Hello,

We sell pet products online and want to add a self-cleaning cat litter box for flats with one or two cats. Our customers are out all day and don't want to scoop. The look should be friendly, with two cat ears on top. We plan on 30,000 a year.

It must take cats from 1.5 to 8 kg, 5 kg of ordinary clumping litter and 6 kg of waste in an 8 litre bin. The cat needs an oval of about 380 x 300 mm to turn on, a clear way in of at least 210 mm, and a step no higher than 340 mm. It must not tip when the heaviest cat stands in the doorway. The whole thing has to fit a space 550 wide, 600 deep and 750 mm high, and weigh under 9 kg, so that one person can carry it.

Power comes from our stock 12 V, 2 A adapter with a 5.5 x 2.1 mm plug. The drive should take no more than 10 W. A cleaning cycle should be over in 90 seconds. It should weigh the cat, report over Wi-Fi, and never start with a cat inside. If a cat reaches in while it runs, it must back off before pressing harder than 20 N.

Returns are what hurt us in this category: leaks, smells, jams and broken corners. Whatever touches waste should come out by hand for washing, with no tools. The boxed product has to survive 600 mm drops at the courier's, and arrive ready to fill.

We need it at about 75 euros ex works, boxed. Our maker is an injection moulder with its own assembly line. His moulds can have two side slides at most, and he can't mould one plastic on to another.

Regards

## Design

The loads come first. An 8 kg cat is 78.5 N, and it may stand anywhere from the back wall to the doorway. Litter adds 49 N and waste 59 N. Urine and fine grit get everywhere, so whatever moves must be simple and washable.

**Getting the clumps out**

A rake through an open tray is the obvious choice, and it would fit the floor space. But its tines push through wet clumps, smear them and jam, which is what the customer gets returns for. I take a closed drum that turns and sieves by gravity.

Its axis could run side to side or front to back. Side to side, the entrance swings away with the drum and needs a cover of its own. Front to back, the entrance lies on the axis and stays where it is. The globe is 459 mm across and 446 long, which leaves the cat about 430 x 350 mm at the litter's surface.

The bin could stand behind the globe or under it. Of 600 mm depth the globe with its entrance takes 461 and the drive 75, which leaves 64. At 550 wide, 8 litres would then need a bin 230 high, with its rim still below the globe's lowest point. Under the globe a flat bin 139 high does the same. So the globe's axis lies 420 above the ground, on four legs, and the bin slides out between them to the front.

At rest the waste port, 130 x 140 mm, is at the top under the hood. The globe turns half round. Litter runs through a sieve with slots of up to 10 x 38 mm into a pocket, while clumps roll over the pocket's wall. Two fins, 45 high, lead them to the port, now above the chute. The globe turns back, overshoots by 35° to level the bed, and returns. That is 430° in all.

The litter lies in a soft TPE liner that flexes and folds out through the entrance. As it can't be moulded on to its frame, 14 studs button it there. Its lip presses 0.7 mm into the globe's wall, so that what runs down the wall ends in the bed.

**Carrying and turning the globe**

A large ring bearing would cost too much. Two acetal rollers carry the front, 35° each side of bottom, and one 6805 ball bearing the rear, 336 mm behind. The rollers run straight on the dome's shoulder, 31 mm clear of the port. That half of the globe is 3.4 thick; the rear half, on which nothing runs, is 2.3.

I estimate the globe at 2.9 kg. With litter that is 77 N, of which the rollers take 59. A cat in the doorway adds 112 N there, so each roller sees 171 / (2 cos 35°) = 104 N, and pushes outward with 60 N. Two deep cross beams in the floor, with a box under each roller stand, take that thrust. The same cat lifts the rear by 78.5 x 142 / 336 = 33 N, more than the 18 that rest there, so a hand-sprung clip holds the bearing in its open saddle.

The worst torque comes when all the litter is carried at axis height: 49 N x 0.175 m = 8.6 N m, or 9 with friction. Driving the rollers would be cheapest. They would have to pass on 9 / 0.228 = 39 N, and with rubber at a friction of 0.5 the two together give 36, less with dust. So I use gears: 18 teeth on 120, module 2.5, behind the globe.

The pinion then needs 9 / (6.67 x 0.9) = 1.5 N m. A 12 V worm gearmotor rated at 3.5 N m and 10 rpm, held to 2.03 by a current limit of 0.75 A, gives 12.2 N m at the globe. The tooth force at that limit is 2.03 / 0.0225 = 90 N, and the stress at the pinion's tooth root 90 / (15 x 2.5 x 0.31) = 8 MPa. The globe makes 1.5 rpm at the motor's rated speed and about 8° a second under load, so 430° takes some 54 seconds. The worm holds the globe when the motor is off, which saves a brake.

**A cat in the way**

At the current limit the port's edge could press with 12.2 / 0.23 = 53 N, over two and a half times what is allowed. So the controller watches the motor current and backs off at a rise of 0.15 A, or 2.4 N m: about 10 N at that edge, but 2.4 / 0.123 = 20 at the lip that turns in the entrance. Turning back from the dump, the litter pushes too, with up to 8.6 / 0.23 = 37 N that the current doesn't show. Two light barriers watch the deck's and the chute's edge that the port closes past. The hood works a switch that cuts the motor's supply directly.

Each foot holds a 50 kg load cell, so the whole box is the scale. An approach sensor sits in the control panel. Two Hall sensors read magnets in the globe for home and dump, so no cable crosses the turning joint. All leads stay in the base and legs; the long ones run through forks along the floor to a main board behind the rear cover. Supply, motor and sensor leads get unlike plugs.

**Plastics and moulds**

At 30,000 a year everything large is injection moulded. Polypropylene stands urine and takes the large shells: hood, shell, floor, cradle, globe, bin. Legs, brackets and buttons are ABS, and gear, rollers and clip acetal. The pinion is cast zinc, because a D bore in acetal would crush.

The two-slide limit shapes the base shell. The control panel faces 22° to the right, so I turn the shell by that angle in its mould. One slide then cores the panel's holes, and the opposite one the rear hatch, whose sides lie along it. Shell and floor meet in a lip with 0.6 mm of play, and ribs on the floor's rim lead a slightly warped shell into place.

**Assembly and washing**

Feet, legs, roller stands and the bin's sensors go on the floor first, then the drive bracket with motor, boards and pinion. Shell, panel and cradle are joined and lowered on together, and the rear cover closes the hatch. The globe is built apart, lowered on to rollers and saddle, and clipped. Hood and bin come last.

For washing, the hood lifts off, the bin slides out, and sieve and liner leave through the entrance. With the clip spread, the whole globe lifts out, so its bearing is the sealed type.

**Check against the brief**

The model that follows doesn't yet have what the lines on 20 N, washing and courier drops ask for. All three hold up its release.

- Size: met, 500 x 536 x 670 mm with the two ears, which are moulded in one with the hood. Mass: met, 7.8 kg.
- Cat's floor: met, about 430 x 350 with rounded ends. Way in: met, 255 high and 263 wide between guard and lip. Step: met, 305.
- Bin: met, 4.3 litres in the tub and 3.8 in the collar make 8.1 to the brim, for 8 asked. Cat, litter and waste: the rollers see 104 N each; floor and bin rails are to be tested under full load.
- Tipping: met for a standing cat. It stands 70 mm ahead of the front feet, 5.5 N m, against 76.5 N x 0.18 m = 13.8 from the empty box. A jump is to be tested.
- Drive power: met, about 7 W at 9 N m, and 0.75 A x 12 V = 9 W at the limit, in a stall. That leaves a tenth for the scatter of limiter and adapter, and still 12.2 N m at the globe; a limit of 0.85 A would take 10.2 W, 0.2 too much.
- Cycle: met, some 54 seconds of turning.
- 20 N on a cat: missed. It rests on the controller; the hardware limit alone would allow 53 N at the port's edge, and on the way back the litter can add 37; at the entrance's lip it is nearly double. So each light barrier must block the closing direction at the motor driver itself, whatever the controller does; that circuit has to be worked out. No beam guards the lip, so the approach sensor must stop the globe before a cat gets there, which is to be tested from all sides. As it can't see a cat that keeps still, the entrance also needs a light barrier of its own, which must stop the motor at its driver in both directions, as the lip can press either way.
- Weighing from 1.5 kg, and not starting with a cat inside: to be tested.
- Washing by hand: missed for the cradle and its chute, which stay screwed in and are wiped in place. A loose insert must line both and lift out by hand after the globe; its fit in the 4 mm under the globe's flange and round rollers and light beams has to be worked out, and it costs a mould. The pocket wall stays in the globe and is rinsed with it.
- Courier drops: to be tested. The hood only rests on its rim and the globe's front on its rollers, so inserts in the carton must block both; they aren't drawn yet. Ready to fill: met once these are taken out, as the box ships assembled.
- Adapter: met, 0.75 A for the drive, 0.1 for an ioniser above the bin and about 0.25 for the electronics make 1.1 of its 2 A.
- Wi-Fi, leaks, smells and jams: to be tested.
- Mould limits: met, with two slides at most and nothing moulded over.
- 75 euros: not costed. One motor, two plain rollers with a single ball bearing, a gear with its shaft moulded on and a one-piece bin serve it.

design.py (build123d, millimetres) builds the pieces and their assembly, and ends with product, the parts list, where each made piece names the folder of its shop programs. Its other words: bodies: what moves as one, the first standing still; joins: how the copies of a body hold; joints: a tree, each at 0 in the pose drawn; holds_by: the pair that keeps a setting, or hand, or load; lifts_off: kept on by its weight, or free to be pulled out; stops: copies that meet at the end of a range; couples: gears, screws, belts and cables; followers: pushed along until they touch; cables: drawn only; order: each copy with the way it comes from, and how far; show: about six seconds of the product at work; comes_out: pulls right out; limbs: a latch, tab or flap that bends as part of its piece; carries: the load of its use; yearly: how many are made in a year; spec: the ratings, loads, sizes and flows of such a product; drives: what moves each axis; tools: tool points with their payload. Part 1 of 3:

FILE: design.py
"""Self-cleaning cat litter box: a globe that turns in a four-legged base, under a hood with two ears."""

import math
from functools import cache

from build123d import *


# ---------------------------------------------------------------- sizes
WIDTH, DEPTH, HEIGHT = 500, 536, 670
WALL = 2.4  # shells
DRAFT, FINE_DRAFT = 1, 0.6  # degrees: walls and posts; screw bosses, ribs and bores
SHUT_OFF = 3  # degrees: edges beside which the halves of a mould shut on each other
CORNER_R, ROOT_R = WALL / 2, WALL / 4  # inside corners in ABS and acetal: between walls, and at the roots of bosses and ribs
BIG, SMALL, TINY = 3.5, 2.9, 2.2  # tapping screws for shells, for boards and the hood switch, and for the bin switch
BOARD_T = 1.6

# base shell. Rows: height, front, half of the front's flat, where the front corner ends, where the rear corner starts
SPLIT_Z = 205  # shell and floor part at the widest line
SEAM_Z, STEP_Z, STEP_Y = 404, 409, -62  # the hood's seam, with its step
SHELL_ROWS = [(205, -250, 60, -109, 50), (225, -248, 64, -107, 48), (245, -241, 73, -106, 46), (262, -228, 92, -106, 43),
              (277, -210, 122, -106, 41), (293, -190, 151, -106, 38), (314, -172, 178, -106, 35), (341, -159, 194, -105, 30),
              (370, -148, 201, -103, 25), (394, -136, 212, -103, 21), (412, -123, 229, -102, 18)]
FULL_FRONT, FULL_REAR = 0.6, 0.55  # how square the corners are
SIDE_LEAN = 0.65
SHELL_WALL = 3.3  # thick enough for the melt to run right round
BACK_Y, BACK_FLAT, BACK_LEAN = 274, 85, 3.3
LAP, LAP_PLAY = 3, 0.6  # the lips by which the large mouldings meet, and their play a side
GUIDE_H, GUIDE_LEAD, GUIDE_W = 14, 4, 11  # ribs on the floor's rim that lead the shell over the lip
REVEAL_W, REVEAL_H, NOTCH_L = 1.2, 1.5, 6  # the shadow line under the hood, and the notch at its step
APRON_T, APRON_IN, APRON_END = 2, 48, -165  # the U-shaped rim turns in under the globe
LEDGE_Y, LEDGE_GAP = 221, 64  # ledge over the drive, with a gap for the saddle
HATCH_Z, HATCH_W, HATCH_H = 308, 150, 80
SPRUE_Y, SPRUE_D = 252, 4.5  # the shell's sprue stands on the ledge, under the hood

# base floor
FLOOR_Z, CHANNEL_Z, CHANNEL_X = 144, 150, 123
CURL_Z, CURL_IN, CURL_DOWN = 210, 58, 69  # the ellipse in which the wall turns under
SOLE_Z, SOLE_W, SOLE_H = 152, 1.5, 1.1  # the fine line round the underside, just above the legs
RAIL_W, RAILS = 7, ((-146, 26), (-108, 28), (-56, 50), (0, 50), (56, 50))  # y and length
RIB_T, RIB_Z, SPAR_T = 2.2, 167, 2.7  # ribs that tie the leg sockets together, and the two cross beams under the rollers
SPAR_DIP, SPAR_DIP_W = 180, 225  # the cross beams dip under the cradle
CLIP_X, CLIP_YS, CLIP_GAP, CLIP_H = 119, (-32, 40), 20, 36  # forks that guide the looms

# hood. The ear's outline as (angle, radius) about HOOD_Z, and how much of it stands at each y
HOOD_Z, HOOD_FULL = 395, 2.12
HOOD_LIFT = 280
EAR = [(0, 280), (24, 300), (36, 318), (41, 328), (44, 334), (47, 336), (50, 334), (54, 323), (58, 305), (62, 288), (66, 278), (72, 274), (90, 274)]
EAR_FADE = [(-108, 0), (-96, 0.06), (-80, 0.3), (-62, 0.7), (-42, 0.95), (-14, 1), (16, 0.97), (38, 0.78), (62, 0.38), (86, 0.1), (112, 0)]
EAR_LEAN = 1.1  # the ears' outer flanks lie in the line of draw instead of overhanging
EAR_BLEND = 90  # how tightly the flank rounds into the tip
FIN_T, FIN_Z = 1.3, 396  # locating fins
SIDE_FIN, REAR_FIN = (239, -80, 10), (92, 250.5, 16)  # x, y, width

# globe, about its axis
AXIS_Z = 420
DOME_R, DOME_FRONT, FACE_Y, GLOBE_GAP = 228, -90, -243, 4  # the front dome's radius, centre and flat end
DOME_REAR, REAR_FACE_Y = 20, 203
GLOBE_WALL, REAR_WALL = 3.4, 2.3  # the front half is the thicker one, as it runs on the rollers
INNER_FRONT, INNER_REAR = FACE_Y + GLOBE_WALL, REAR_FACE_Y - REAR_WALL
GLOBE_R = (DOME_R - DOME_FRONT * math.sin(math.radians(DRAFT))) / math.cos(math.radians(DRAFT))  # at the joint, where the two draft cones meet
FLANGE_R, FLANGE_T, FLANGE_BOSS, FLANGE_SCREW_R, FLANGE_SCREWS = 239, 3, 12, 235, 8
PORT_W, PORT_L, PORT_R = 130, 140, 18  # waste port
ENTRANCE, RING_R, RING_Y, THROAT_Y = 280, 169, -258, -253
THROAT_R = ENTRANCE / 2  # the bezel's section, as (radius, y)
RING_FACE = [(THROAT_R, THROAT_Y), (THROAT_R + 4, RING_Y + 1.5), (THROAT_R + 7, RING_Y), (THROAT_R + 14, RING_Y), (THROAT_R + 16, RING_Y + 8), (RING_R - 4, FACE_Y - 4.5),
             (RING_R, FACE_Y - 1.2), (RING_R, FACE_Y)]
RING_HOLLOW = [(RING_R - 3, FACE_Y), (RING_R - 5, FACE_Y - 2.4), (THROAT_R + 14.2, RING_Y + 9.8), (THROAT_R + 12.2, RING_Y + 2.3), (THROAT_R + 6, RING_Y + 2.6), (THROAT_R + 2.8, THROAT_Y + 0.8)]
RING_NECK, OPENING_R, RING_SCREW_R = [(THROAT_R + 2.6, FACE_Y), (THROAT_R + 0.3, FACE_Y)], THROAT_R + 0.4, 150  # the neck is screwed tight on the globe's face
LIP_R, LIP_FROM, LIP_TO, LIP_CORNER, LIP_BEAD, GUARD_Z = 123, 96, 191, 12, 3, -115
SCREEN_ANGLE, SCREEN_OFF = 17, 128  # the plane in which sieve and pocket wall meet
SIEVE_TOP, POCKET_FOOT = -8, -26
SIEVE_FORKS, POCKET_FORK = (-45, -120), 88  # heights in the plane
LATCH_AT, LATCH_W, LATCH_T, LATCH_L, LATCH_BARB, LATCH_Y = -70, 14, 1.8, 20, 1.8, -231  # the sieve's latch: height in the plane, arm, barb and front face
LATCH_CREST = LATCH_L + 0.9
POCKET_TABS, TAB_OUT, TAB_L, WELL_D = ((25, 196), (110, 158)), 4.5, 14, 8.6  # height in the plane and y of the screws from outside
FUNNEL, FUNNEL_H = (((20, -238), (178, -58)), ((55, 193), (176, 58))), 45  # fins that lead the clumps to the port: height in the plane and y of their ends
POCKET_STOPS = ((132, -205), (172, -135), (160, 100))  # height in the plane, y of the free end
POCKET_RIBS = ((POCKET_FOOT + 4, 400), (55, 390), (120, 310), (165, 190))  # height in the plane, length
SLOT_L, SLOT_W, SIEVE_BAR, SIEVE_RIM = 38, 10, 3, 9
RIM_Z, BED_R, BED_Y, BED_L = -150, 142, -30, 84  # the liner frame's top; the litter bed's radius, middle and straight length
LINER_T, SEAL_Z, SEAL_ROOT, SEAL_PRESS = 1.5, -142, 2, 0.7  # the liner's lip rises above the litter and presses on the wall
STUD_D, STUD_HEAD, STUD_R, STUD_ANGLES = 4, 5.6, 153, (10, 42, 74)  # studs by which the liner buttons on to its frame
LUG_X, LUG_Y, LUG_H = 17, 196, 8  # fins in both domes that hold the frame down; their tips are measured from the bed's middle

# drive
MODULE, GEAR_TEETH, PINION_TEETH, BACKLASH = 2.5, 120, 18, 0.5
CENTRES = MODULE * (GEAR_TEETH + PINION_TEETH) / 2
GEAR_Y, GEAR_W, GEAR_WEB, GEAR_SCREW_R = 213, 15, 2.5, 120
GEAR_RIB_T, GEAR_RIB_H, GEAR_RIB_OFF, GEAR_RIB_END, GEAR_HOOP_R = 1.6, 7, 10, 128, 26  # two ribs on each spoke pass the magnets' cups and meet in a hoop
PINION_Y, PINION_W, HUB_D, HUB_L, SET_SCREW_Z = 200, 16, 16, 22.3, 19
MAGNET_D, MAGNET_T = 12, 4
HOME_MAGNET, DUMP_MAGNET = (70, -30), (100, 30)  # radius and angle, seen from the rear
DUMP_TURN = 180
BEARING_BORE, BEARING_D, BEARING_W, BEARING_Y = 25, 37, 7, 225  # ball bearing 6805
RETAINER_T, RELIEF_R, RELIEF_W, RELIEF_H = 3.2, 8.3, 5.4, 0.6  # the retainer, and its groove over the gear's gate
ROLLER_D, ROLLER_W, ROLLER_Y, ROLLER_ANGLE = 30, 14, -108, 35  # on the dome's shoulder, where its double curve is stiff
ROLLER_CONE = math.degrees(math.asin((DOME_FRONT - ROLLER_Y) / DOME_R))
PIN_D, PIN_L, PIN_GRIP, CLIP_BORE, CLIP_T = 6, 26, 23.3, 5, 0.7  # headed pin with a groove for E-clip DIN 6799
STAND_Z, STAND_T, STAND_XS, STAND_Y = 186, 3, (0, 37), 19.5
STAND_HOLES = [(x, side * STAND_Y) for x in STAND_XS for side in (-1, 1)]
BRACKET_Y, BRACKET_T, BRACKET_W, BRACKET_TOP, BRACKET_RIM = 221, 3, 216, -22, 19
FOOT_Z, FOOT_T, FOOT_X, FOOT_HOLES = 190, 3.6, 118, (10, 29)
HEAD_X, HEAD_OUT, HEAD_L = 40, 10, 13  # two bosses by which the bracket's top is screwed to the shell's ledge
SADDLE_W, SADDLE_H, CATCH_Y = 47, 14, -2
MOTOR_PAD, MOTOR_HOLES = 4.7, [(x, y) for x in (-35, 13) for y in (-15, 15)]
SHAFT_D, SHAFT_FLAT, SHAFT_OUT = 8, 7, 15
COVER_POSTS, COVER_POST_H = [(x, HATCH_Z - AXIS_Z + y) for x in (-64, 64) for y in (-28, 28)], 38
ROCKER_X, JACK_X, RECESS_W, RECESS_H, RECESS_T = 24, -24, 80, 26, 5.2
MAIN_W, MAIN_H, MAIN_Y, MAIN_HOLES = 112, 74, -109, [(x, y) for x in (-51, 51) for y in (-32, 32)]
HALL_W, HALL_H, HALL_HOLES, HALL_PLUG = 32, 16, [(-11.5, 0), (11.5, 0)], (0, -3.5)
STANDOFF, HALL_STANDOFF = 6, 5.2
SWITCH_PITCH, SWITCH_T, SWITCH_HINGE, LEVER_L, LEVER_REST, LEVER_PRESSED = 9.5, 6.4, (-8.6, 7.6), 25, 12.5, 3.5
V3_L, V3_H, V3_T, V3_HOLES, V3_HOLE_D = 27.8, 15.9, 10.3, [(-11.1, 5.15), (11.1, -5.15)], 3.1  # the hood switch is a standard V3 microswitch
V3_COMMON_X, V3_CLOSED_Y, V3_OPEN_Y, V3_TAB_L, V3_TAB_W, V3_TAB_T = -9, 4.5, -1.5, 8, 4.8, 0.5  # its push-on terminals
V3_HINGE, V3_PLUNGER, V3_LEVER_L, V3_LEVER_TOP, V3_REST, V3_SWING, V3_PRESSED = (-11.5, 8.2), (6.3, 10.85), 50, 0.9, 6.89, 6.8, 0.5
HOOD_SWITCH_Z, FIN_ON_LEVER = 22, 47  # the hood's fin lands 3 inside the long lever's tip, so that the switch stays closed when the base gives

# cradle
CRADLE_GAP, CRADLE_WALL, DECK_Z, CRADLE_END = 7, 2.2, 310, 190
WINDOW_SIZE, KERB_H = (40, 32), 3  # the rollers' windows, whose kerbs keep grit out
GROOVE_R, GROOVE_FROM, GROOVE_TO = 243, -9, 15
CHUTE_W, CHUTE_L, CHUTE_R, CHUTE_TOP, CHUTE_LEAN = 202, 172, 26, 230, 5
POST_X, POST_YS, POST_Z = 150, (-35, 70), 222
DECK_FRONT, DECK_REAR = (208, -156), (122, 236)
CHUTE_BEAM, DECK_BEAM, BEAM_Y = (-88, 188), (-222, DECK_Z + 4), 94  # x and z of the light beams along the two edges that the port closes past
IONISER_AT, LEVEL_AT, MODULE_PITCH, MODULE_Z = (-48, -145), (48, -145), 48, 161

# legs and scale
LEG_X, LEG_Y, LEG_SPLAY, LEG_TOP_D, LEG_FOOT_D = 159, 146, 20, 71, 61
PAD_D, PAD_T = 23, 3
CAP_T, LEAD_D, LEG_SCREW_Y = 2.6, 10, 12.5  # the cell's plug passes the lead's holes
SPIGOT_R, SPIGOT_FLAT, SOCKET_Z, SOCKET_PLAY = 17, 15, 165, 0.2
CELL_W, CELL_H, CELL_T, CELL_TRAVEL = 34, 8, 2.5, 0.6
CELL_Z, SKIRT_R, LEAD_X = PAD_T + WALL + CELL_H, 28, -24  # the cell lies in the foot, under a deck in the leg
HOLDER_T, HOLDER_PITCH, HOLDER_SEAT_Z = 2, 45, 7.5
FOOT_R, GIMBAL_W, GIMBAL_T, GIMBAL_SLOT = 12, 2.4, 1.2, 1.3  # the foot hangs in a springy ring

# bin
BIN_TOP, BIN_STEP, BIN_BOTTOM, BIN_CORNER = 149, 97, 10, 36
COLLAR_W, COLLAR_L, COLLAR_Y = 230, 348, -34
TUB_W, TUB_L, TUB_Y, TUB_ROUND = 177, 311, -23, 24
BIN_WALL, BIN_PULL, BIN_PLAY = 2.2, 340, 0.6
FINGER_X, FINGER_W, FINGER_ROOT, NIB_Y, NIB_HOLD = 118.1, 3, 84, 113, 1.8  # spring fingers that click behind two nibs and hold the bin shut

# control panel: its plane touches the window's middle. Places are (x, y, face), tilts (up, right) in degrees
PANEL_AT, PANEL_YAW = (157, -225, 253), 22
WINDOW_D, WINDOW_AT, WINDOW_TILT = 22, (0, 0, -0.7), (25, -3)
BUTTON_D, UPPER_AT, UPPER_TILT, LOWER_AT, LOWER_TILT = 14, (24, 13, -6.8), (29, 1), (24, -15, 3.4), (11, 7)
LIGHT_D, LIGHTS = 4, [(-79, -17.5, -10), (-59.5, -15.5, -4.6), (-39, -10.5, -1.3), (-21.5, -5, -0.6)]
CARRIER_Z, CARRIER_T, PANEL_BOARD_Z = -19, 2, -25
PANEL_OUTLINE = [(-86, -34), (38, -34), (38, 14), (30, 22), (19, 22), (-14, 6), (-40, -4), (-78, -13), (-86, -18)]
PANEL_HOLES, PANEL_PLUG = [(-68, -28), (6, -26), (33, -1)], (-24, -27)
CARRIER_EARS, EAR_Z, EAR_T = [(-92, -32), (47, 6)], -25.5, 2.4
TACT_H, TACT_TRAVEL, TACT_PLAY, TACT_SPARE = 5, 0.25, 0.2, 0.2
CUP_WALL, WINDOW_T = 1.5, 0.8
LENS_RINGS, LENS_PITCH, LENS_H = 5, 1.3, 0.3
PYRO_AT, PYRO_H = (3.5, 0), 16  # the approach sensor stands at the lens's focus, set off so that it looks straight ahead

# plugs on the main board: x, y
PLUGS = {"supply": (20, -31), "motor": (-12, -31), "hood": (41, 31), "bin": (38, -31), "panel": (-33, -31), "ioniser": (51, -21), "level": (-51, -20),
         "home": (30, 31), "dump": (-38, 31), "cell front left": (51, 20), "cell rear left": (51, 10), "cell front right": (-51, 20), "cell rear right": (-51, 10),
         "chute sender": (51, 0), "chute receiver": (51, -10), "deck sender": (44, -12), "deck receiver": (44, 19)}


def sin(angle):
    return math.sin(math.radians(angle))


def cos(angle):
    return math.cos(math.radians(angle))


def tan(angle):
    return math.tan(math.radians(angle))


def polar(radius, angle):
    return radius * cos(angle), radius * sin(angle)


# ---------------------------------------------------------------- places
SIDES = (-1, 1)
BASE = (Align.CENTER, Align.CENTER, Align.MIN)
HANG = (Align.CENTER, Align.CENTER, Align.MAX)
FLIP = Rot(180, 0, 0)
TO_REAR, TO_FRONT = Rot(-90, 0, 0), Rot(90, 0, 0)  # z along +y, z along -y
FROM_REAR = Location(Plane((0, 0, 0), x_dir=(-1, 0, 0), z_dir=(0, 1, 0)))  # x and y as seen from the rear
GLOBE = Pos(0, 0, AXIS_Z)
GEAR = Pos(0, GEAR_Y, 0) * FROM_REAR
BRACKET = Pos(0, BRACKET_Y, AXIS_Z) * FROM_REAR
MOTOR = BRACKET * Pos(0, -CENTRES, MOTOR_PAD) * FLIP
PINION = Pos(0, PINION_Y, AXIS_Z - CENTRES) * FROM_REAR
SET_SCREW, SHAFT_END = Pos(HUB_D / 2, 0, SET_SCREW_Z) * Rot(0, 90, 0), BRACKET_Y + MOTOR_PAD - SHAFT_OUT - PINION_Y  # on the pinion
COVER_Z = DEPTH + RING_Y - BRACKET_Y
COVER = BRACKET * Pos(0, HATCH_Z - AXIS_Z, COVER_Z)
COVER_RIM = Pos(0, 0, BACK_Y - (HATCH_Z - SPLIT_Z) * tan(BACK_LEAN) - BRACKET_Y - COVER_Z + 0.2) * Rot(-BACK_LEAN, 0, 0)
INLET = COVER * Pos(0, 0, -RECESS_T)
MAIN = Pos(0, MAIN_Y, BRACKET_T + STANDOFF)
HALLS = [Pos(*polar(r, a), BRACKET_T + HALL_STANDOFF) for r, a in (HOME_MAGNET, (DUMP_MAGNET[0], DUMP_MAGNET[1] - DUMP_TURN))]
PANEL = Location(Plane(PANEL_AT, x_dir=(cos(PANEL_YAW), sin(PANEL_YAW), 0), z_dir=(sin(PANEL_YAW), -cos(PANEL_YAW), 0)))
SCREEN = Location(Plane((-SCREEN_OFF * cos(SCREEN_ANGLE), 0, SCREEN_OFF * sin(SCREEN_ANGLE)), x_dir=(0, -1, 0), z_dir=(-cos(SCREEN_ANGLE), 0, sin(SCREEN_ANGLE))))
CORNERS = [(-1, -1), (1, -1), (-1, 1), (1, 1)]
LEG_Z = FLOOR_Z - CAP_T
LEG_L = (LEG_Z - PAD_T) / cos(LEG_SPLAY)
CAPS = [Pos(x * LEG_X, y * LEG_Y, LEG_Z) * Rot(0, 0, math.degrees(math.atan2(y, x))) for x, y in CORNERS]
HOLDER_Z = CELL_Z - CELL_T - HOLDER_T
SPLAYED, FOOT = Rot(0, -LEG_SPLAY, 0), Pos((LEG_Z - HOLDER_Z) * tan(LEG_SPLAY), 0, -LEG_Z)  # the leg, and the ground under its foot, from the cap
ON_FOOT = SPLAYED.inverse() * FOOT
FEET = [place * FOOT for place in CAPS]
CELLS = [place * Pos(0, 0, CELL_Z) * Rot(0, 0, 90) for place in FEET]
ROLLER_OFF = DOME_R * cos(ROLLER_CONE) + ROLLER_D / 2 - 0.04  # the globe's weight presses it on to the rollers
ROLLER_X, ROLLER_Z = ROLLER_OFF * sin(ROLLER_ANGLE), AXIS_Z - ROLLER_OFF * cos(ROLLER_ANGLE)
STANDS = [Pos(x * ROLLER_X, ROLLER_Y, STAND_Z) * Rot(0, 0, 90 - 90 * x) for x in SIDES]
ROLLERS = [Pos(x * ROLLER_X, ROLLER_Y, ROLLER_Z) * TO_REAR for x in SIDES]
CHUTE_EYES = [Pos(CHUTE_BEAM[0], y * BEAM_Y, CHUTE_BEAM[1] + 4) * Rot(0, 0, 90 + 90 * y) * Rot(0, 180, 0) for y in SIDES]
DECK_EYES = [Pos(DECK_BEAM[0], y * BEAM_Y, DECK_Z) * Rot(0, 0, 90 + 90 * y) for y in SIDES]
LEVER_TIP = SWITCH_HINGE[1] + LEVER_L * sin(LEVER_PRESSED) + 0.15
LEVER_FIN = V3_HINGE[1] + (FIN_ON_LEVER + FIN_T / 2) * tan(V3_PRESSED) + V3_LEVER_TOP
BIN_END = COLLAR_Y + COLLAR_L / 2
BIN_SWITCH = Pos(0, BIN_END + LEVER_TIP, CHANNEL_Z) * FLIP
HOOD_SWITCH = Pos(FIN_ON_LEVER + V3_HINGE[0] - REAR_FIN[0], FIN_Z - AXIS_Z - LEVER_FIN, HOOD_SWITCH_Z + V3_T) * Rot(0, 180, 0)
PRESSED = Pos(*SWITCH_HINGE) * Rot(0, 0, LEVER_PRESSED - LEVER_REST) * Pos(*SWITCH_HINGE).inverse()
HOOD_PRESSED = Pos(*V3_HINGE) * Rot(0, 0, V3_PRESSED - V3_REST) * Pos(*V3_HINGE).inverse()
TACTS = [PANEL * Pos(x, y, PANEL_BOARD_Z) for x, y, _ in (UPPER_AT, LOWER_AT)]

# screw seats: the face under the head, z toward the driver
HOLDER_SEATS = [Pos(0, y * HOLDER_PITCH / 2, HOLDER_SEAT_Z) * SPLAYED * FLIP for y in SIDES]  # on the foot, along the leg
LEG_SEATS = [Pos(0, y * LEG_SCREW_Y, SOCKET_Z + WALL - LEG_Z) for y in SIDES]  # on the cap
STAND_SEATS = [place * Pos(x, y, STAND_T) for place in STANDS for x, y in STAND_HOLES]
FOOT_SEATS = [Pos(x * FOOT_X, BRACKET_Y + y, FOOT_Z + FOOT_T - y * tan(FINE_DRAFT)) for x in SIDES for y in FOOT_HOLES]
CHUTE_EYE_SEATS, DECK_EYE_SEATS = ([place * Pos(0, -7, 3) for place in eyes] for eyes in (CHUTE_EYES, DECK_EYES))
MODULE_SEATS = [Pos(x + side * MODULE_PITCH / 2, y, MODULE_Z + 2) for x, y in (IONISER_AT, LEVEL_AT) for side in SIDES]
BIN_SWITCH_SEATS = [BIN_SWITCH * Pos(x * SWITCH_PITCH / 2, 0, SWITCH_T) for x in SIDES]
POST_SEATS = [Pos(x * POST_X, y, POST_Z - WALL) * FLIP for x in SIDES for y in POST_YS]
DECK_FRONT_SEATS = [Pos(x * DECK_FRONT[0], DECK_FRONT[1], DECK_Z - CRADLE_WALL) * FLIP for x in SIDES]
DECK_REAR_SEATS = [Pos(x * DECK_REAR[0], DECK_REAR[1], DECK_Z + WALL) for x in SIDES]
HEAD_SEATS = [Pos(x * HEAD_X, BRACKET_Y + HEAD_OUT, SEAM_Z) for x in SIDES]
CARRIER_SEATS = [PANEL * Pos(x, y - EAR_T, EAR_Z) * TO_FRONT for x, y in CARRIER_EARS]
PANEL_SEATS = [Pos(x, y, PANEL_BOARD_Z - BOARD_T) * FLIP for x, y in PANEL_HOLES]  # on the panel
MAIN_SEATS = [MAIN * Pos(x, y, BOARD_T) for x, y in MAIN_HOLES]  # these four on the bracket
HALL_SEATS = [place * Pos(x, y, BOARD_T) for place in HALLS for x, y in HALL_HOLES]
HOOD_SWITCH_SEATS = [HOOD_SWITCH * Pos(x, y, 0) * FLIP for x, y in V3_HOLES]
COVER_SEATS = [Pos(x, y, COVER_POST_H + WALL) for x, y in COVER_POSTS]
FLANGE_SEATS = [Rot(0, 360 * (k + 0.5) / FLANGE_SCREWS, 0) * Pos(FLANGE_SCREW_R, -FLANGE_T, 0) * TO_FRONT for k in range(FLANGE_SCREWS)]  # the rest on the globe
RING_SEATS = [Rot(0, 60 * k, 0) * Pos(RING_SCREW_R, INNER_FRONT, 0) * TO_REAR for k in range(6)]
GEAR_SEATS = [GEAR * Pos(*polar(GEAR_SCREW_R, 30 + 60 * k), GEAR_WEB) for k in range(6)]
MAGNETS = [GEAR * Pos(*polar(*at), -MAGNET_T - 0.1) for at in (HOME_MAGNET, DUMP_MAGNET)]
RETAINER = Pos(0, BEARING_Y + BEARING_W, 0) * TO_REAR
TAB_SEATS = [Pos(-y, u, TAB_OUT) * Rot(0, -90, 0) for u, y in POCKET_TABS]  # on the screen
STUDS = [(x * dx, BED_Y + y * (BED_L / 2 + dy)) for x, y in CORNERS for dx, dy in (polar(STUD_R, a) for a in STUD_ANGLES)] + [(x * STUD_R, BED_Y) for x in SIDES]


# ---------------------------------------------------------------- moulded features
def peg(d, root, tip, draft=DRAFT):
    """A drafted round post along z, d across at its tip."""
    return Solid.make_cone(d / 2 + abs(tip - root) * tan(draft), d / 2, abs(tip - root), Plane((0, 0, root), x_dir=(1, 0, 0), z_dir=(0, 0, tip - root)))


def block(width, length, root, tip, corner=0, draft=DRAFT):
    """A drafted rib or box along z, width by length at its root."""
    with BuildPart() as part:
        with BuildSketch():
            RectangleRounded(width, length, corner) if corner else Rectangle(width, length)
        extrude(amount=abs(tip - root), taper=draft)
    return Pos(0, 0, root) * (part.part if tip > root else FLIP * part.part)


def slab(x0, x1, y0, y1, z0, z1):
    return Solid.make_box(x1 - x0, y1 - y0, z1 - z0, Plane((x0, y0, z0)))


def turned(*profile):
    """A solid about z from its (radius, z) corners."""
    with BuildPart() as part:
        with BuildSketch(Plane.XZ):
            Polygon(*profile, align=None)
        revolve(axis=Axis.Z)
    return part.part


def uprights(shape):
    """The straight edges along z, with their draft."""
    return shape.edges().filter_by(GeomType.LINE).filter_by(lambda edge: abs((edge % 0).Z) > cos(5))


def floor_at(shape, z):
    """The largest level face at that height."""
    return shape.faces().filter_by(Plane.XY).filter_by_position(Axis.Z, z - 0.01, z + 0.01).sort_by(SortBy.AREA)[-1]


def roots(shape, z):
    """The edges round all that stands free on that face."""
    return floor_at(shape, z).inner_wires().edges()


def bosses(seats, grip, screw, length):
    """Screw bosses whose tips lie grip under the seats."""
    return [seat * peg(2 * screw + 0.4, -grip - length, -grip, FINE_DRAFT) for seat in seats]


def pilots(seats, grip, screw, depth):
    """Cored pilot holes with a lead-in."""
    r = 0.385 * screw
    hole = turned((0, 0.2), (screw / 2 + 0.1, 0.2), (screw / 2 + 0.1, 0), (r, -0.6), (r - depth * tan(0.55), -depth), (0, -depth))
    return [seat * Pos(0, 0, -grip) * hole for seat in seats]


def clearances(seats, grip, screw):
    return [seat * Solid.make_cylinder(screw / 2 + 0.2, grip + 0.4, Plane((0, 0, -grip - 0.2))) for seat in seats]


def through(rows, x):
    """The row at x, on curves that pass through the given rows and never overshoot them."""
    rates = [[(v - u) / (b[0] - a[0]) for u, v in zip(a, b)] for a, b in zip(rows, rows[1:])]
    slopes = [rates[0], *([2 * p * q / (p + q) if p * q > 0 else 0 for p, q in zip(a, b)] for a, b in zip(rates, rates[1:])), rates[-1]]
    k = max([0] + [i for i, row in enumerate(rows[:-1]) if row[0] <= x])
    h = rows[k + 1][0] - rows[k][0]
    t = (x - rows[k][0]) / h
    return [(1 + 2 * t) * (1 - t) ** 2 * a + t * (1 - t) ** 2 * h * p + t * t * (3 - 2 * t) * b + t * t * (t - 1) * h * q
            for a, b, p, q in zip(rows[k], rows[k + 1], slopes[k], slopes[k + 1])]


# ---------------------------------------------------------------- the skin
def corner_curves(z, inset=0, front_inset=None):
    """The front and the rear right corner of the base at height z, as Bezier polygons."""
    level = max(z, SPLIT_Z)
    _, front, flat, front_end, rear_start = through(SHELL_ROWS, level)
    side = WIDTH / 2 - (level - SPLIT_Z) * tan(SIDE_LEAN) - inset
    back = BACK_Y - (level - SPLIT_Z) * tan(BACK_LEAN) - inset
    front += inset if front_inset is None else front_inset
    return ([(flat, front, z), (flat + FULL_FRONT * (side - flat), front, z), (side, front_end + FULL_FRONT * (front - front_end), z), (side, front_end, z)],
            [(side, rear_start, z), (side, rear_start + FULL_REAR * (back - rear_start), z), (BACK_FLAT + FULL_REAR * (side - BACK_FLAT), back, z), (BACK_FLAT, back, z)])


def plan(z, inset=0, front_inset=None):
    """The base's outline at height z."""
    front, rear = corner_curves(z, inset, front_inset)
    arcs = [front, rear, *([(-x, y, z) for x, y, z in arc[::-1]] for arc in (rear, front))]
    return Wire([edge for arc, after in zip(arcs, arcs[1:] + arcs[:1]) for edge in (Edge.make_bezier(*arc), Edge.make_line(arc[-1], after[0]))])


@cache
def shell_body(wall=0):
    """The base above its widest line; with wall, the room in it."""
    low, high = SPLIT_Z - 1 - wall / 2, SHELL_ROWS[-1][0] + wall / 2
    sections = []
    for k in range(16):
        z = SPLIT_Z + (high - SPLIT_Z) * k / 15
        slope = (through(SHELL_ROWS, z + 4)[1] - through(SHELL_ROWS, z - 4)[1]) / 8
        sections.append(plan(z, wall, wall * math.hypot(1, slope)))
    sections[0] = Pos(0, 0, low - SPLIT_Z) * sections[0]
    return Solid.make_loft(sections)


@cache
def floor_body(wall=0):
    """The base below its widest line, with the lip; with wall, the room in it."""
    first, widest, last = (math.degrees(math.asin((CURL_Z - z) / CURL_DOWN)) for z in (SPLIT_Z + LAP, SPLIT_Z, FLOOR_Z))
    sections = []
    for k in range(8):
        turn = last + (first - last) * k / 7
        normal = Vector(cos(turn) / CURL_IN, sin(turn) / CURL_DOWN).normalized()
        z = CURL_Z - CURL_DOWN * sin(turn) + wall * (normal.Y if k else 1) + wall / 4 * (k == 7)
        rim = 1 + 0.12 * min(max(k - 4, 0), 2)  # thicker toward the lip
        sections.append(Pos(0, 0, z - SPLIT_Z) * plan(SPLIT_Z, CURL_IN * (cos(widest) - cos(turn)) + rim * wall * normal.X))
    return Solid.make_loft(sections)


@cache
def hood_sections():
    """Arches across the hood, from its front lip to its back; they stand on the shell's rim."""
    front, rear = (Edge.make_bezier(*arc) for arc in corner_curves(STEP_Z - 2))
    side, lip = (front @ 1).X, front @ 0
    stations = ([(lip.X - 10, lip.Y)] + [tuple(front @ t)[:2] for t in (0, 0.25, 0.5, 0.75, 1)] + [(side, y) for y in range(-93, 12, 13)]
                + [tuple(rear @ t)[:2] for t in (0, 0.04, 0.08, 0.125, 0.175, 0.23, 0.3, 0.38, 0.47, 0.57, 0.67, 0.78, 0.89, 1)])

    def arch(half, angle):
        return ((cos(angle) / half) ** HOOD_FULL + (sin(angle) * side / half / (HEIGHT - HOOD_Z)) ** HOOD_FULL) ** (-1 / HOOD_FULL)

    sections = []
    for half, y in stations:
        share = through(EAR_FADE, min(max(y, EAR_FADE[0][0]), EAR_FADE[-1][0]))[1]
        points = []
        for k in range(49):
            turn = 180 * k / 48
            angle = min(turn, 180 - turn)
            ear = (through(EAR, angle)[1] ** -EAR_BLEND + (side / (cos(angle) + sin(angle) * tan(EAR_LEAN))) ** -EAR_BLEND) ** (-1 / EAR_BLEND)
            x, up = polar(arch(half, angle) + share * max(ear - arch(side, angle), 0), turn)
            points.append(Vector(x, y * (1 - (HOOD_Z + up - SEAM_Z) / 8000), HOOD_Z + up))  # both ends lean in, for draft
        sections.append(points)
    return sections


@cache
def hood_body(wall=0):
    """The hood with its ears; with wall, the room in it."""
    grid, wires = hood_sections(), []
    for i, row in enumerate(grid):
        points = []
        for k, point in enumerate(row):
            along = grid[min(i + 1, len(grid) - 1)][k] - grid[max(i - 1, 0)][k]
            inward = (row[min(k + 1, len(row) - 1)] - row[max(k - 1, 0)]).cross(along).normalized()
            if i in (0, len(grid) - 1):
                inward = Vector(0, -1 if i else 1, 0)
            points.append(point + inward * wall)
        points[0].Z = points[-1].Z = HOOD_Z - wall / 8 * (0 < i < len(grid) - 1)
        wires.append(Wire([Edge.make_spline(points, parameters=list(range(len(points)))), Edge.make_line(points[-1], points[0])]))
    return Solid.make_loft(wires)


@cache
def globe_body(grow=0):
    """Two domes with flat ends, joined by their draft cones; grow moves the skin outward."""
    def dome(centre, face):
        way = math.copysign(1, face)
        radius, end = GLOBE_R * cos(DRAFT) - abs(centre) * sin(DRAFT) + grow, face + way * grow
        tip = math.degrees(math.asin(abs(end - centre) / radius))
        return [(radius * cos(a), centre + way * radius * sin(a)) for a in (DRAFT, tip / 2, tip)]

    front, rear = dome(DOME_FRONT, FACE_Y), dome(DOME_REAR, INNER_REAR + GLOBE_WALL)
    with BuildPart() as body:
        with BuildSketch(Plane.YZ):
            with BuildLine():
                front, rear = ([(y, r) for r, y in arc] for arc in (front, rear))
                ThreePointArc(*front)
                Polyline(front[0], (0, GLOBE_R + grow / cos(DRAFT)), rear[0])
                ThreePointArc(*rear)
                Polyline(rear[2], (rear[2][0], 0), (front[2][0], 0), front[2])
            make_face()
        revolve(axis=Axis.Y)
    return body.part


def above_seam():
    with BuildPart() as room:
        with BuildSketch(Plane.YZ):
            Polygon((-400, STEP_Z), (STEP_Y - 0.2, STEP_Z), (STEP_Y + 0.2, SEAM_Z), (400, SEAM_Z), (400, 800), (-400, 800), align=None)
        extrude(amount=400, both=True)
    return room.part


def plan_prism(level, inset, low, high):
    """The base's outline at that level, set in, from one height to another."""
    return Pos(0, 0, low - level) * Solid.extrude(Face(plan(level, inset)), (0, 0, high - low))


# ---------------------------------------------------------------- hood
def hood_notches():
    return Pos(0, STEP_Y + NOTCH_L / 2 - 0.5, 0) * block(600, NOTCH_L + 1, SEAM_Z - 1, STEP_Z + 1, draft=3)


def hood_opening():  # its sides lean out by 1 mm over the last 23 above the rim
    """It follows the globe's front dome."""
    radius, foot = DOME_R + GLOBE_GAP, STEP_Z - AXIS_Z - 2
    with BuildPart() as opening:
        with BuildSketch(Plane.XZ):
            with BuildLine():
                dome = CenterArc((0, 0), radius, SHUT_OFF, 90 - SHUT_OFF)
                Polyline(dome @ 1, (0, foot), (radius / cos(SHUT_OFF) - foot * tan(SHUT_OFF), foot), dome @ 0)
            make_face()
        revolve(axis=Axis.Z)
    return Pos(0, DOME_FRONT, AXIS_Z) * Rot(0, 0, 90) * opening.part


def hood_fins():
    (side_x, side_y, side_w), (rear_x, rear_y, rear_w) = SIDE_FIN, REAR_FIN
    top, draft = FIN_Z + 150, 0.55
    grow = 2 * (top - FIN_Z) * tan(draft)

    def fin(width, rim):
        """Its tip has a lead-in; above the rim it widens along x into the hood's wall."""
        with BuildPart() as blade:
            add(block(width + grow, FIN_T + grow, top, FIN_Z, draft=draft))
            chamfer(blade.edges().group_by(Axis.Z)[0].filter_by(Axis.Y), 1.5)
            add(Pos(5, 0, 0) * block(width + grow, FIN_T + grow, top, rim + 0.5, draft=draft))
        return blade.part

    return ([Pos(x * side_x, side_y, 0) * Rot(0, 0, 90 - 90 * x) * fin(side_w, STEP_Z) for x in SIDES]
            + [Pos(x * rear_x, rear_y, 0) * Rot(0, 0, 90) * fin(rear_w, SEAM_Z) for x in SIDES])


def make_hood():
    with BuildPart() as hood:
        add(hood_body())
        add(above_seam(), mode=Mode.INTERSECT)
        add(hood_body(WALL), mode=Mode.SUBTRACT)
        add([fin & hood_body(WALL / 2) for fin in hood_fins()])  # they stand inside the shell's rim; one presses the hood switch
        add([hood_opening(), hood_notches()], mode=Mode.SUBTRACT)
    return hood.part


# ---------------------------------------------------------------- base shell
def shell_wells():
    return [seat * peg(9, SEAM_Z + 1 - seat.position.Z, 0, FINE_DRAFT) for seat in DECK_REAR_SEATS]


def panel_holes():
    holes = [(WINDOW_AT, WINDOW_D + 0.5), (UPPER_AT, BUTTON_D + 0.6), (LOWER_AT, BUTTON_D + 0.6), *((at, LIGHT_D + 0.5) for at in LIGHTS)]
    return [PANEL * Pos(x, y, 0) * peg(d, 40, face - 6 - d / 3, FINE_DRAFT) for (x, y, face), d in holes]


def hatch_opening():
    """Its sides lie along the mould's rear slide, which is in line with the panel's."""
    outline = Plane.XZ.offset(8 - BACK_Y + (HATCH_Z - SPLIT_Z) * tan(BACK_LEAN)) * Pos(4, HATCH_Z) * RectangleRounded(HATCH_W, HATCH_H, 10)
    return Solid.extrude(outline.face(), Vector(-sin(PANEL_YAW), cos(PANEL_YAW), 0) * 60)


def seam_reveal():
    return slab(-300, 300, STEP_Y + 0.3, 300, SEAM_Z - REVEAL_H, SEAM_Z + 1) - plan_prism(SEAM_Z, REVEAL_W, SEAM_Z - 5, SEAM_Z + 5)


def apron():
    """It roofs the control panel, and leads what falls into the gap round the globe on to the cradle."""
    return (GLOBE * globe_body(GLOBE_GAP + APRON_T) & slab(-300, 300, -300, APRON_END, SPLIT_Z, AXIS_Z)) - plan_prism(SPLIT_Z, APRON_IN, SPLIT_Z - 1, AXIS_Z + 1)


def make_base_shell():
    with BuildPart() as room:
        add(shell_body(SHELL_WALL))
        add(slab(-300, 300, LEDGE_Y, 300, SEAM_Z - WALL, 500), mode=Mode.SUBTRACT)  # ledge
        add(apron(), mode=Mode.SUBTRACT)
        for seats, grip, screw, depth in ((DECK_FRONT_SEATS, CRADLE_WALL, BIG, 26), (CARRIER_SEATS, EAR_T, SMALL, 22)):  # tubes that run into the wall
            add([boss - hole for boss, hole in zip(bosses(seats, grip, screw, 50), pilots(seats, grip, screw, depth))], mode=Mode.SUBTRACT)
    hatch = hatch_opening()
    with BuildPart() as shell:
        add(shell_body())
        add(room.part, mode=Mode.SUBTRACT)
        add([seat * peg(9 + 2 * 1.9, SEAM_Z - 1 - seat.position.Z, -WALL, FINE_DRAFT) for seat in DECK_REAR_SEATS])  # screw wells
        add([above_seam(), slab(-300, 300, -300, 300, 100, SPLIT_Z)], mode=Mode.SUBTRACT)
        add(GLOBE * globe_body(GLOBE_GAP), mode=Mode.SUBTRACT)
        add(plan_prism(SPLIT_Z, WALL / 2, SPLIT_Z, SPLIT_Z + LAP), mode=Mode.SUBTRACT)  # rebate for the floor's lip
        add(seam_reveal(), mode=Mode.SUBTRACT)
        with Locations((0, LEDGE_Y, SEAM_Z)):
            Box(LEDGE_GAP, 44, 10, mode=Mode.SUBTRACT)
        with Locations(*[(x * REAR_FIN[0], REAR_FIN[1], SEAM_Z) for x in SIDES]):
            Box(FIN_T + 1, REAR_FIN[2] + 0.6, 10, mode=Mode.SUBTRACT)  # slots for the hood's fins
        add(shell_wells() + clearances(DECK_REAR_SEATS + HEAD_SEATS, WALL, BIG), mode=Mode.SUBTRACT)
        add([*panel_holes(), hatch], mode=Mode.SUBTRACT)
        add(Pos(0, SPRUE_Y, 0) * peg(SPRUE_D, SEAM_Z - 1, STEP_Z))  # stub of the sprue
    return shell.part


# ---------------------------------------------------------------- base floor
def bin_channel(grow=0):
    return block(2 * (CHANNEL_X + grow) + 20 * tan(3), 700, CHANNEL_Z + grow - 10, CHANNEL_Z + grow, draft=3)


def spigot_body(grow, low, high):
    """A round with one flat, which keys the leg; heights are above the leg's top."""
    with BuildPart() as body:
        with BuildSketch():
            Circle(SPIGOT_R + grow - (low - CAP_T) * tan(FINE_DRAFT))
            with Locations((SPIGOT_FLAT + grow - (low - CAP_T) * tan(FINE_DRAFT), 0)):
                Rectangle(20, 60, align=(Align.MIN, Align.CENTER), mode=Mode.SUBTRACT)
        extrude(amount=high - low, taper=FINE_DRAFT)
    return Pos(0, 0, low) * body.part


def sole_line():
    """A fine step in the wall where it turns under."""
    inset = CURL_IN * (math.sqrt(1 - ((CURL_Z - SPLIT_Z) / CURL_DOWN) ** 2) - math.sqrt(1 - ((CURL_Z - SOLE_Z) / CURL_DOWN) ** 2))
    return plan_prism(SPLIT_Z, inset - 2 * SOLE_W, SOLE_Z - 2, SOLE_Z + SOLE_H) - plan_prism(SPLIT_Z, inset, SOLE_Z - 3, SOLE_Z + 3)


def floor_recesses():
    """What opens to the underside: leg sockets, screw wells, the bin switch's pilots and the hollows of the tall posts."""
    lead_in = turned((0, CAP_T - 1), (SPIGOT_R + SOCKET_PLAY + 1.8, CAP_T - 1), (SPIGOT_R + SOCKET_PLAY - 0.2, CAP_T + 1), (0, CAP_T + 1)) & slab(-30, SPIGOT_FLAT + 1, -30, 30, 0, 9)
    return ([place * (spigot_body(SOCKET_PLAY, CAP_T - 0.5, SOCKET_Z - LEG_Z) + lead_in) for place in CAPS]
            + [seat * peg(4.2, FLOOR_Z - 1 - seat.position.Z, -17.6, FINE_DRAFT) for seat in FOOT_SEATS + STAND_SEATS]
            + [seat * peg(8.6, seat.position.Z - FLOOR_Z + 1, 0) for seat in POST_SEATS] + pilots(BIN_SWITCH_SEATS, SWITCH_T, TINY, 8.5))


def rail_windows():
    """The core reaches through these to form the tops of the bin's rails."""
    return [Pos(x * (CHANNEL_X - RAIL_W / 2), y, 0) * block(RAIL_W + 1.4, length + 1.4, FLOOR_Z + WALL + 8, FLOOR_Z + WALL, draft=3) for x in SIDES for y, length in RAILS]


def floor_ribs():
    """A grid round the leg sockets, and two deep cross beams with a box under each roller stand, which take the rollers' outward thrust."""
    def rib(x0, y0, x1, y1, top=RIB_Z, thickness=RIB_T):
        return Pos((x0 + x1) / 2, (y0 + y1) / 2, 0) * block(abs(x1 - x0) + thickness, abs(y1 - y0) + thickness, FLOOR_Z + 1, top, draft=FINE_DRAFT)

    far, front, rear, (inner, outer) = 280, ROLLER_Y - STAND_Y, ROLLER_Y + STAND_Y, (ROLLER_X + x for x in STAND_XS)
    with BuildPart() as beams:
        add([rib(-far, y, far, y, STAND_Z, SPAR_T) for y in (front, rear)])
        with BuildSketch(Plane.XZ):
            with Locations((0, SPAR_DIP)):
                Trapezoid(SPAR_DIP_W, 10, 150, align=(Align.CENTER, Align.MIN))
        extrude(amount=far, mode=Mode.SUBTRACT)
    ribs = [*beams.solids(), *(rib(-far, y, far, y) for y in (-LEG_Y - SPIGOT_R - 1, LEG_Y - SPIGOT_R - 1, LEG_Y + SPIGOT_R + 1))]
    for side in SIDES:
        ribs += [rib(side * FOOT_X, LEG_Y - SPIGOT_R, side * FOOT_X, far), *(rib(side * (CHANNEL_X + 2), y, side * far, y, CHANNEL_Z + 6) for y in POST_YS),
                 *(rib(side * LEG_X, y * LEG_Y, side * LEG_X, y * far) for y in SIDES),
                 *(rib(side * x, rear, side * x, LEG_Y - SPIGOT_R - 1) for x in (inner, outer)), *(rib(side * x, front, side * x, rear, STAND_Z, SPAR_T) for x in (inner, outer))]
    return ribs


def rim_guides():
    """Ribs round the rim, as their roots in the wall and their horns, which draw a warped shell into line before it meets the lip."""
    rib = block(RIB_T, 2 * GUIDE_W, SPLIT_Z - 40, SPLIT_Z + GUIDE_H, draft=FINE_DRAFT)
    with BuildPart() as horn:
        with BuildSketch(Plane.YZ):
            edge = SHELL_WALL + LAP_PLAY + 0.2
            Polygon((edge, SPLIT_Z), (edge + 0.1, SPLIT_Z + LAP), (edge + GUIDE_LEAD, SPLIT_Z + GUIDE_H), (20, SPLIT_Z + GUIDE_H), (20, SPLIT_Z), align=None)
        extrude(amount=RIB_T, both=True)
        add(rib, mode=Mode.INTERSECT)
    places = [Pos(0, SHELL_ROWS[0][1])]
    for arc, stations in zip(corner_curves(SPLIT_Z), ((0.5, 1), (0, 0.5, 1))):
        for t in stations:
            at, along = Edge.make_bezier(*arc) @ t, Edge.make_bezier(*arc) % t
            places += [Pos(x * at.X, at.Y) * Rot(0, 0, x * math.degrees(math.atan2(along.Y, along.X))) for x in SIDES]
    return [place * rib for place in places], [place * horn.part for place in places]


def make_base_floor():
    inside = FLOOR_Z + 1
    foot_grip = lambda seat: 2 * (seat.position.Z - FOOT_Z) - FOOT_T  # the bracket's foot tapers with its draft
    guide_roots, guide_horns = rim_guides()
    with BuildPart() as room:
        add(floor_body(WALL))
        add(bin_channel(WALL), mode=Mode.SUBTRACT)
        add(floor_ribs() + guide_roots, mode=Mode.SUBTRACT)
        add([boss for seat in FOOT_SEATS for boss in bosses([seat], foot_grip(seat), BIG, FOOT_Z - inside)], mode=Mode.SUBTRACT)  # for the drive bracket
    with BuildPart() as floor:
        add(floor_body())
        add([room.part, bin_channel(), sole_line()], mode=Mode.SUBTRACT)
        lip = Solid.make_loft([Pos(0, 0, up) * plan(SPLIT_Z, WALL / 2 + LAP_PLAY + up / 8) for up in (0, LAP - 0.2)], ruled=True)
        add(slab(-300, 300, -300, 300, SPLIT_Z, 220) - lip, mode=Mode.SUBTRACT)  # leaves the tapered lip
        # all that follows is inside or underneath
        add(guide_horns)
        add([place * spigot_body(SOCKET_PLAY + WALL, inside - LEG_Z, SOCKET_Z + WALL - LEG_Z) for place in CAPS])
        add([seat * peg(8.6 + 4, seat.position.Z - inside, -WALL) for seat in POST_SEATS])
        posts = [(STAND_SEATS, STAND_T, BIG, inside), (MODULE_SEATS, 2, SMALL, CHANNEL_Z + 1)]
        add([boss for seats, grip, screw, root in posts for boss in bosses(seats, grip, screw, seats[0].position.Z - grip - root)])
        add([seat * peg(5, -SWITCH_T - 1, -SWITCH_T - 10) for seat in BIN_SWITCH_SEATS])
        add([Pos(x * (CLIP_X + side * CLIP_GAP / 2), y, 0) * block(2.2, 8, inside if side > 0 else CHANNEL_Z + 1, CHANNEL_Z + CLIP_H, draft=FINE_DRAFT)
             for x in SIDES for y in CLIP_YS for side in SIDES])
        add([Pos(x * 55, BIN_END + 1.3, 0) * block(30, WALL, CHANNEL_Z + 1, FLOOR_Z) for x in SIDES])  # the bin's stops
        with BuildSketch(Plane.XY.offset(CHANNEL_Z + 1)):  # nibs for its fingers
            with Locations(*[Location((x * (CHANNEL_X - BIN_PLAY - NIB_HOLD + 1.7), NIB_Y - 0.5), 90 * x) for x in SIDES]):
                Trapezoid(1 + 2 * 3.4, 3.4, 45)
        extrude(amount=FLOOR_Z - CHANNEL_Z - 1, taper=DRAFT)
        add([Pos(x * (CHANNEL_X - RAIL_W / 2 + 0.5), y, FLOOR_Z) * slab(-RAIL_W / 2 - 0.5, RAIL_W / 2 + 0.5, -length / 2, length / 2, 0, WALL) for x in SIDES for y, length in RAILS])
        add(rail_windows() + floor_recesses() + clearances(POST_SEATS + [place * seat for place in CAPS for seat in LEG_SEATS], WALL, BIG), mode=Mode.SUBTRACT)
        with Locations(*[place * Pos(0, 0, SOCKET_Z - LEG_Z) for place in CAPS]):
            Cylinder(LEAD_D / 2, 3 * WALL, mode=Mode.SUBTRACT)  # way for the load cell's lead
        add([hole for seats, grip, screw, root in posts for hole in pilots(seats, grip, screw, 12 if screw == BIG else 9)]
            + [hole for seat in FOOT_SEATS for hole in pilots([seat], foot_grip(seat), BIG, 12)], mode=Mode.SUBTRACT)
        with BuildSketch(Plane.XY.offset(CHANNEL_Z - 0.5)):
            slim = 2 * ((CHUTE_TOP - CHANNEL_Z - WALL) * tan(CHUTE_LEAN) - CRADLE_WALL - 0.3)
            RectangleRounded(CHUTE_W - slim, CHUTE_L - slim, CHUTE_R - slim / 2)
            with Locations(IONISER_AT, LEVEL_AT):
                Circle(6)
            with Locations((0, BIN_END + 21)):
                SlotOverall(22, 6)  # way for the bin switch's lead
        extrude(amount=WALL + 1, mode=Mode.SUBTRACT)
    return floor.part


# ---------------------------------------------------------------- cradle
def cradle_bowl(wall=0):
    """The globe's bed, with a groove for its flange; with wall, the underside."""
    flank = 12
    with BuildPart() as bowl:
        add(globe_body(CRADLE_GAP + wall))
        add(Rot(0, -90, 0) * TO_REAR * turned((200, GROOVE_FROM - flank - wall / 2), (GROOVE_R + wall - flank, GROOVE_FROM - flank - wall / 2), (GROOVE_R + wall, GROOVE_FROM - wall / 2),
                                             (GROOVE_R + wall, GROOVE_TO + wall / 2), (GROOVE_R + wall - flank, GROOVE_TO + flank + wall / 2), (200, GROOVE_TO + flank + wall / 2)))
    return GLOBE * bowl.part


def chute(wall=0):
    return block(CHUTE_W + 2 * wall, CHUTE_L + 2 * wall, CHUTE_TOP, CHANNEL_Z + (0.5 if wall else -1), CHUTE_R + wall, CHUTE_LEAN)

def cradle_windows():
    return [Pos(x * ROLLER_X, ROLLER_Y, 0) * block(*WINDOW_SIZE, ROLLER_Z + 40, ROLLER_Z - 25, 5, DRAFT) for x in SIDES]


def cradle_kerbs():
    collar = GLOBE * (globe_body(CRADLE_GAP + CRADLE_WALL / 2) - globe_body(CRADLE_GAP - KERB_H))
    return [Pos(x * ROLLER_X, ROLLER_Y, 0) * block(*(size + 3.6 for size in WINDOW_SIZE), ROLLER_Z - 25, ROLLER_Z + 40, 7) & collar for x in SIDES]


def beam_holes():
    """The lenses of the chute's light barrier stand in these, flush with its wall."""
    return [Pos(CHUTE_BEAM[0], 0, CHUTE_BEAM[1]) * turn * peg(5.4, 300, 70, 0.2) for turn in (TO_FRONT, TO_REAR)]


def make_cradle():
    with BuildPart() as front:  # follows the shell's sloping front
        with BuildSketch(Plane.YZ):
            with BuildLine():
                edge = Spline(*[(y + 8, z) for z, y, *_ in SHELL_ROWS[:8]])
                Polyline(edge @ 1, (-300, (edge @ 1).Y), (-300, SPLIT_Z), edge @ 0)
            make_face()
        extrude(amount=300, both=True)
    with BuildPart() as cradle:
        add(cradle_bowl(CRADLE_WALL))
        add([slab(-300, 300, -300, 300, DECK_Z, 700), front.part], mode=Mode.SUBTRACT)
        add(Solid.extrude(Face(plan(DECK_Z, SHELL_WALL + 1, 5)), (0, 0, -CRADLE_WALL)))
        add([chute(CRADLE_WALL)] + bosses(POST_SEATS, WALL, BIG, 22) + bosses(DECK_REAR_SEATS, WALL, BIG, 12) + bosses(CHUTE_EYE_SEATS, 3, SMALL, 27))
        add([cradle_bowl() - slab(-300, 300, CRADLE_END + 20, 300, 0, 700), chute()], mode=Mode.SUBTRACT)
        add(Pos(0, CRADLE_END + 55, 0) * block(BRACKET_W + 14, 120, DECK_Z + 1, SPLIT_Z, draft=2), mode=Mode.SUBTRACT)  # room for gear and bracket
        add(PANEL * Pos(-25, 0, PANEL_BOARD_Z + 23) * TO_FRONT * block(170, 60, -DECK_Z + PANEL_AT[2] + 10, 60, draft=2), mode=Mode.SUBTRACT)  # it passes behind the control panel
        add(cradle_kerbs() + [seat * peg(2 * SMALL + 0.4, -4, -13, FINE_DRAFT) for seat in DECK_EYE_SEATS])
        add([place * Pos(x * 6.1, 6.8, 0) * block(1.8, 4, -1, 3) for place in DECK_EYES for x in SIDES])  # cheeks that aim the deck's light barrier
        with Locations(*[(DECK_BEAM[0] - 12, y * (BEAM_Y - 3), DECK_Z) for y in SIDES]):
            Box(5, 9, 3 * CRADLE_WALL, mode=Mode.SUBTRACT)  # ways for its leads
        add(cradle_windows() + beam_holes() + clearances(DECK_FRONT_SEATS, CRADLE_WALL, BIG) + pilots(CHUTE_EYE_SEATS[:1] + DECK_EYE_SEATS, 3, SMALL, 7.6), mode=Mode.SUBTRACT)
        add(pilots(POST_SEATS[::2], WALL, BIG, 12) + pilots(POST_SEATS[1::2], WALL, BIG, 19) + pilots(DECK_REAR_SEATS, WALL, BIG, 12.5) + pilots(CHUTE_EYE_SEATS[1:], 3, SMALL, 21), mode=Mode.SUBTRACT)
    return cradle.part


# ---------------------------------------------------------------- rollers
def stand_body(wall=0):
    """The roller stand's tower, which spreads outward under the roller's thrust; with wall, the room in it."""
    pin, deck = ROLLER_Z - STAND_Z, ROLLER_Z - STAND_Z - ROLLER_D / 2 - 4
    with BuildPart() as tower:
        with BuildSketch(Plane.XZ):
            if wall:
                Polygon((-17 + wall, -1), (39 - 1.4 * wall, -1), (16.5 - 1.4 * wall, deck - wall), (-15 + wall, deck - wall), align=None)
            else:
                with BuildLine():
                    top = CenterArc((0, pin), 7, 25, 130)
                    Polyline(top @ 1, (-15, deck), (-17, 0), (38, 0), (14.5, deck), top @ 0)
                make_face()
        extrude(amount=20, both=True)
        add(block(200, 24.6 - 2 * wall, -2, 100), mode=Mode.INTERSECT)
    return tower.part


def make_roller_stand():
    pin = ROLLER_Z - STAND_Z
    with BuildPart() as hollow:
        add(stand_body(2.2))
        fillet(hollow.edges().filter_by_position(Axis.Z, 0, pin), CORNER_R)
    with BuildPart() as fork:
        add(block(100, ROLLER_W + 1.9, pin + 10, pin - ROLLER_D / 2 - 4, draft=FINE_DRAFT))
        fillet(fork.edges().group_by(Axis.Z)[0].filter_by(Axis.X), STAND_T / 2)
    with BuildPart() as stand:
        with BuildSketch():
            with Locations((12, 0)):
                RectangleRounded(62, 50, 5)
        extrude(amount=STAND_T)
        add(stand_body())
        fillet(roots(stand, STAND_T), STAND_T / 2)
        add([hollow.part, fork.part], mode=Mode.SUBTRACT)
        with Locations(*STAND_HOLES):
            Hole(BIG / 2 + 0.2)
        with Locations(Pos(0, 0, pin) * TO_REAR):
            Cylinder(PIN_D / 2 - 0.04, 40, mode=Mode.SUBTRACT)  # the pin is pressed in; its head and E-clip keep it there
    return stand.part


def make_roller():
    """Its cone lies on the dome's shoulder, and is its draft."""
    half, r, lean = ROLLER_W / 2, ROLLER_D / 2, ROLLER_W / 2 * tan(ROLLER_CONE)
    with BuildPart() as roller:
        with BuildSketch(Plane.XZ):
            Polygon((PIN_D / 2 + 0.1, -half), (r + lean, -half), (r - lean, half), (r - 2.6, half), (r - 2.9, 2.4 - half), (5.9, 2.4 - half), (5.6, half + 0.4),
                    (PIN_D / 2 + 0.6, half + 0.4), (PIN_D / 2 + 0.24, half), align=None)
        revolve(axis=Axis.Z)
        fillet(floor_at(roller, 2.4 - half).edges(), CORNER_R)
    return roller.part


# ---------------------------------------------------------------- legs and scale
def leg_body(wall=0):
    """Along its own axis, from the middle of its top; the ends are level when it is splayed. With wall, the room above the cell's deck."""
    taper = math.degrees(math.atan((LEG_TOP_D - LEG_FOOT_D) / 2 / LEG_L))
    with BuildPart() as body:
        add(peg(LEG_FOOT_D - 2 * wall - 40 * tan(taper), 20, -LEG_L - 20, taper))
        add(ON_FOOT * slab(-150, 100, -100, 100, CELL_Z + 1.2 * wall if wall else PAD_T, LEG_Z + wall), mode=Mode.INTERSECT)
        fillet(body.faces().sort_by(Axis.Z)[0].edges(), 1)
    return body.part


def foot_room():
    """What opens to the ground: the skirt round the cell's holder, the tongue's travel up to its overload stop, and the pilots."""
    grip = (HOLDER_Z + HOLDER_T - HOLDER_SEAT_Z) / cos(LEG_SPLAY)
    with BuildPart() as room:
        add(peg(2 * SKIRT_R, -LEG_L - 20, -LEG_L + 25, FINE_DRAFT))
        add(ON_FOOT * slab(-100, 100, -100, 100, CELL_Z, 100), mode=Mode.SUBTRACT)
        fillet(room.faces().sort_by(Axis.Z)[-1].edges(), ROOT_R)
        add([ON_FOOT * (boss & slab(-30, 30, -30, 30, HOLDER_Z + HOLDER_T, 30)) for boss in bosses(HOLDER_SEATS, 1, SMALL, 9)], mode=Mode.SUBTRACT)
        add(ON_FOOT * block(25, 25, CELL_Z - 0.2, CELL_Z + CELL_TRAVEL, draft=LEG_SPLAY + 5))
        add([ON_FOOT * hole for hole in pilots(HOLDER_SEATS, grip - 0.7, SMALL, 8.5)])
    return room.part


def make_leg():
    with BuildPart() as room:
        add(leg_body(WALL))
        add([Rot(0, 0, turn) * block(90, 1.5, -LEG_L - 5, -LEG_L + 30, draft=FINE_DRAFT) for turn in (45, 135)], mode=Mode.SUBTRACT)  # ribs
        fillet(room.faces().filter_by(Plane(ON_FOOT)).sort_by(Axis.Z)[:4].edges().filter_by(GeomType.LINE), ROOT_R)
        add([ON_FOOT * seat * peg(2 * SMALL + 0.4, -6, -13.2, FINE_DRAFT) for seat in HOLDER_SEATS], mode=Mode.SUBTRACT)
    with BuildPart() as leg:
        add(leg_body())
        add([room.part, foot_room()], mode=Mode.SUBTRACT)
        add(ON_FOOT * Pos(LEAD_X, 0, CELL_Z) * SPLAYED * block(6, LEAD_D - 1, 6, -2), mode=Mode.SUBTRACT)  # way for the cell's lead
    return leg.part
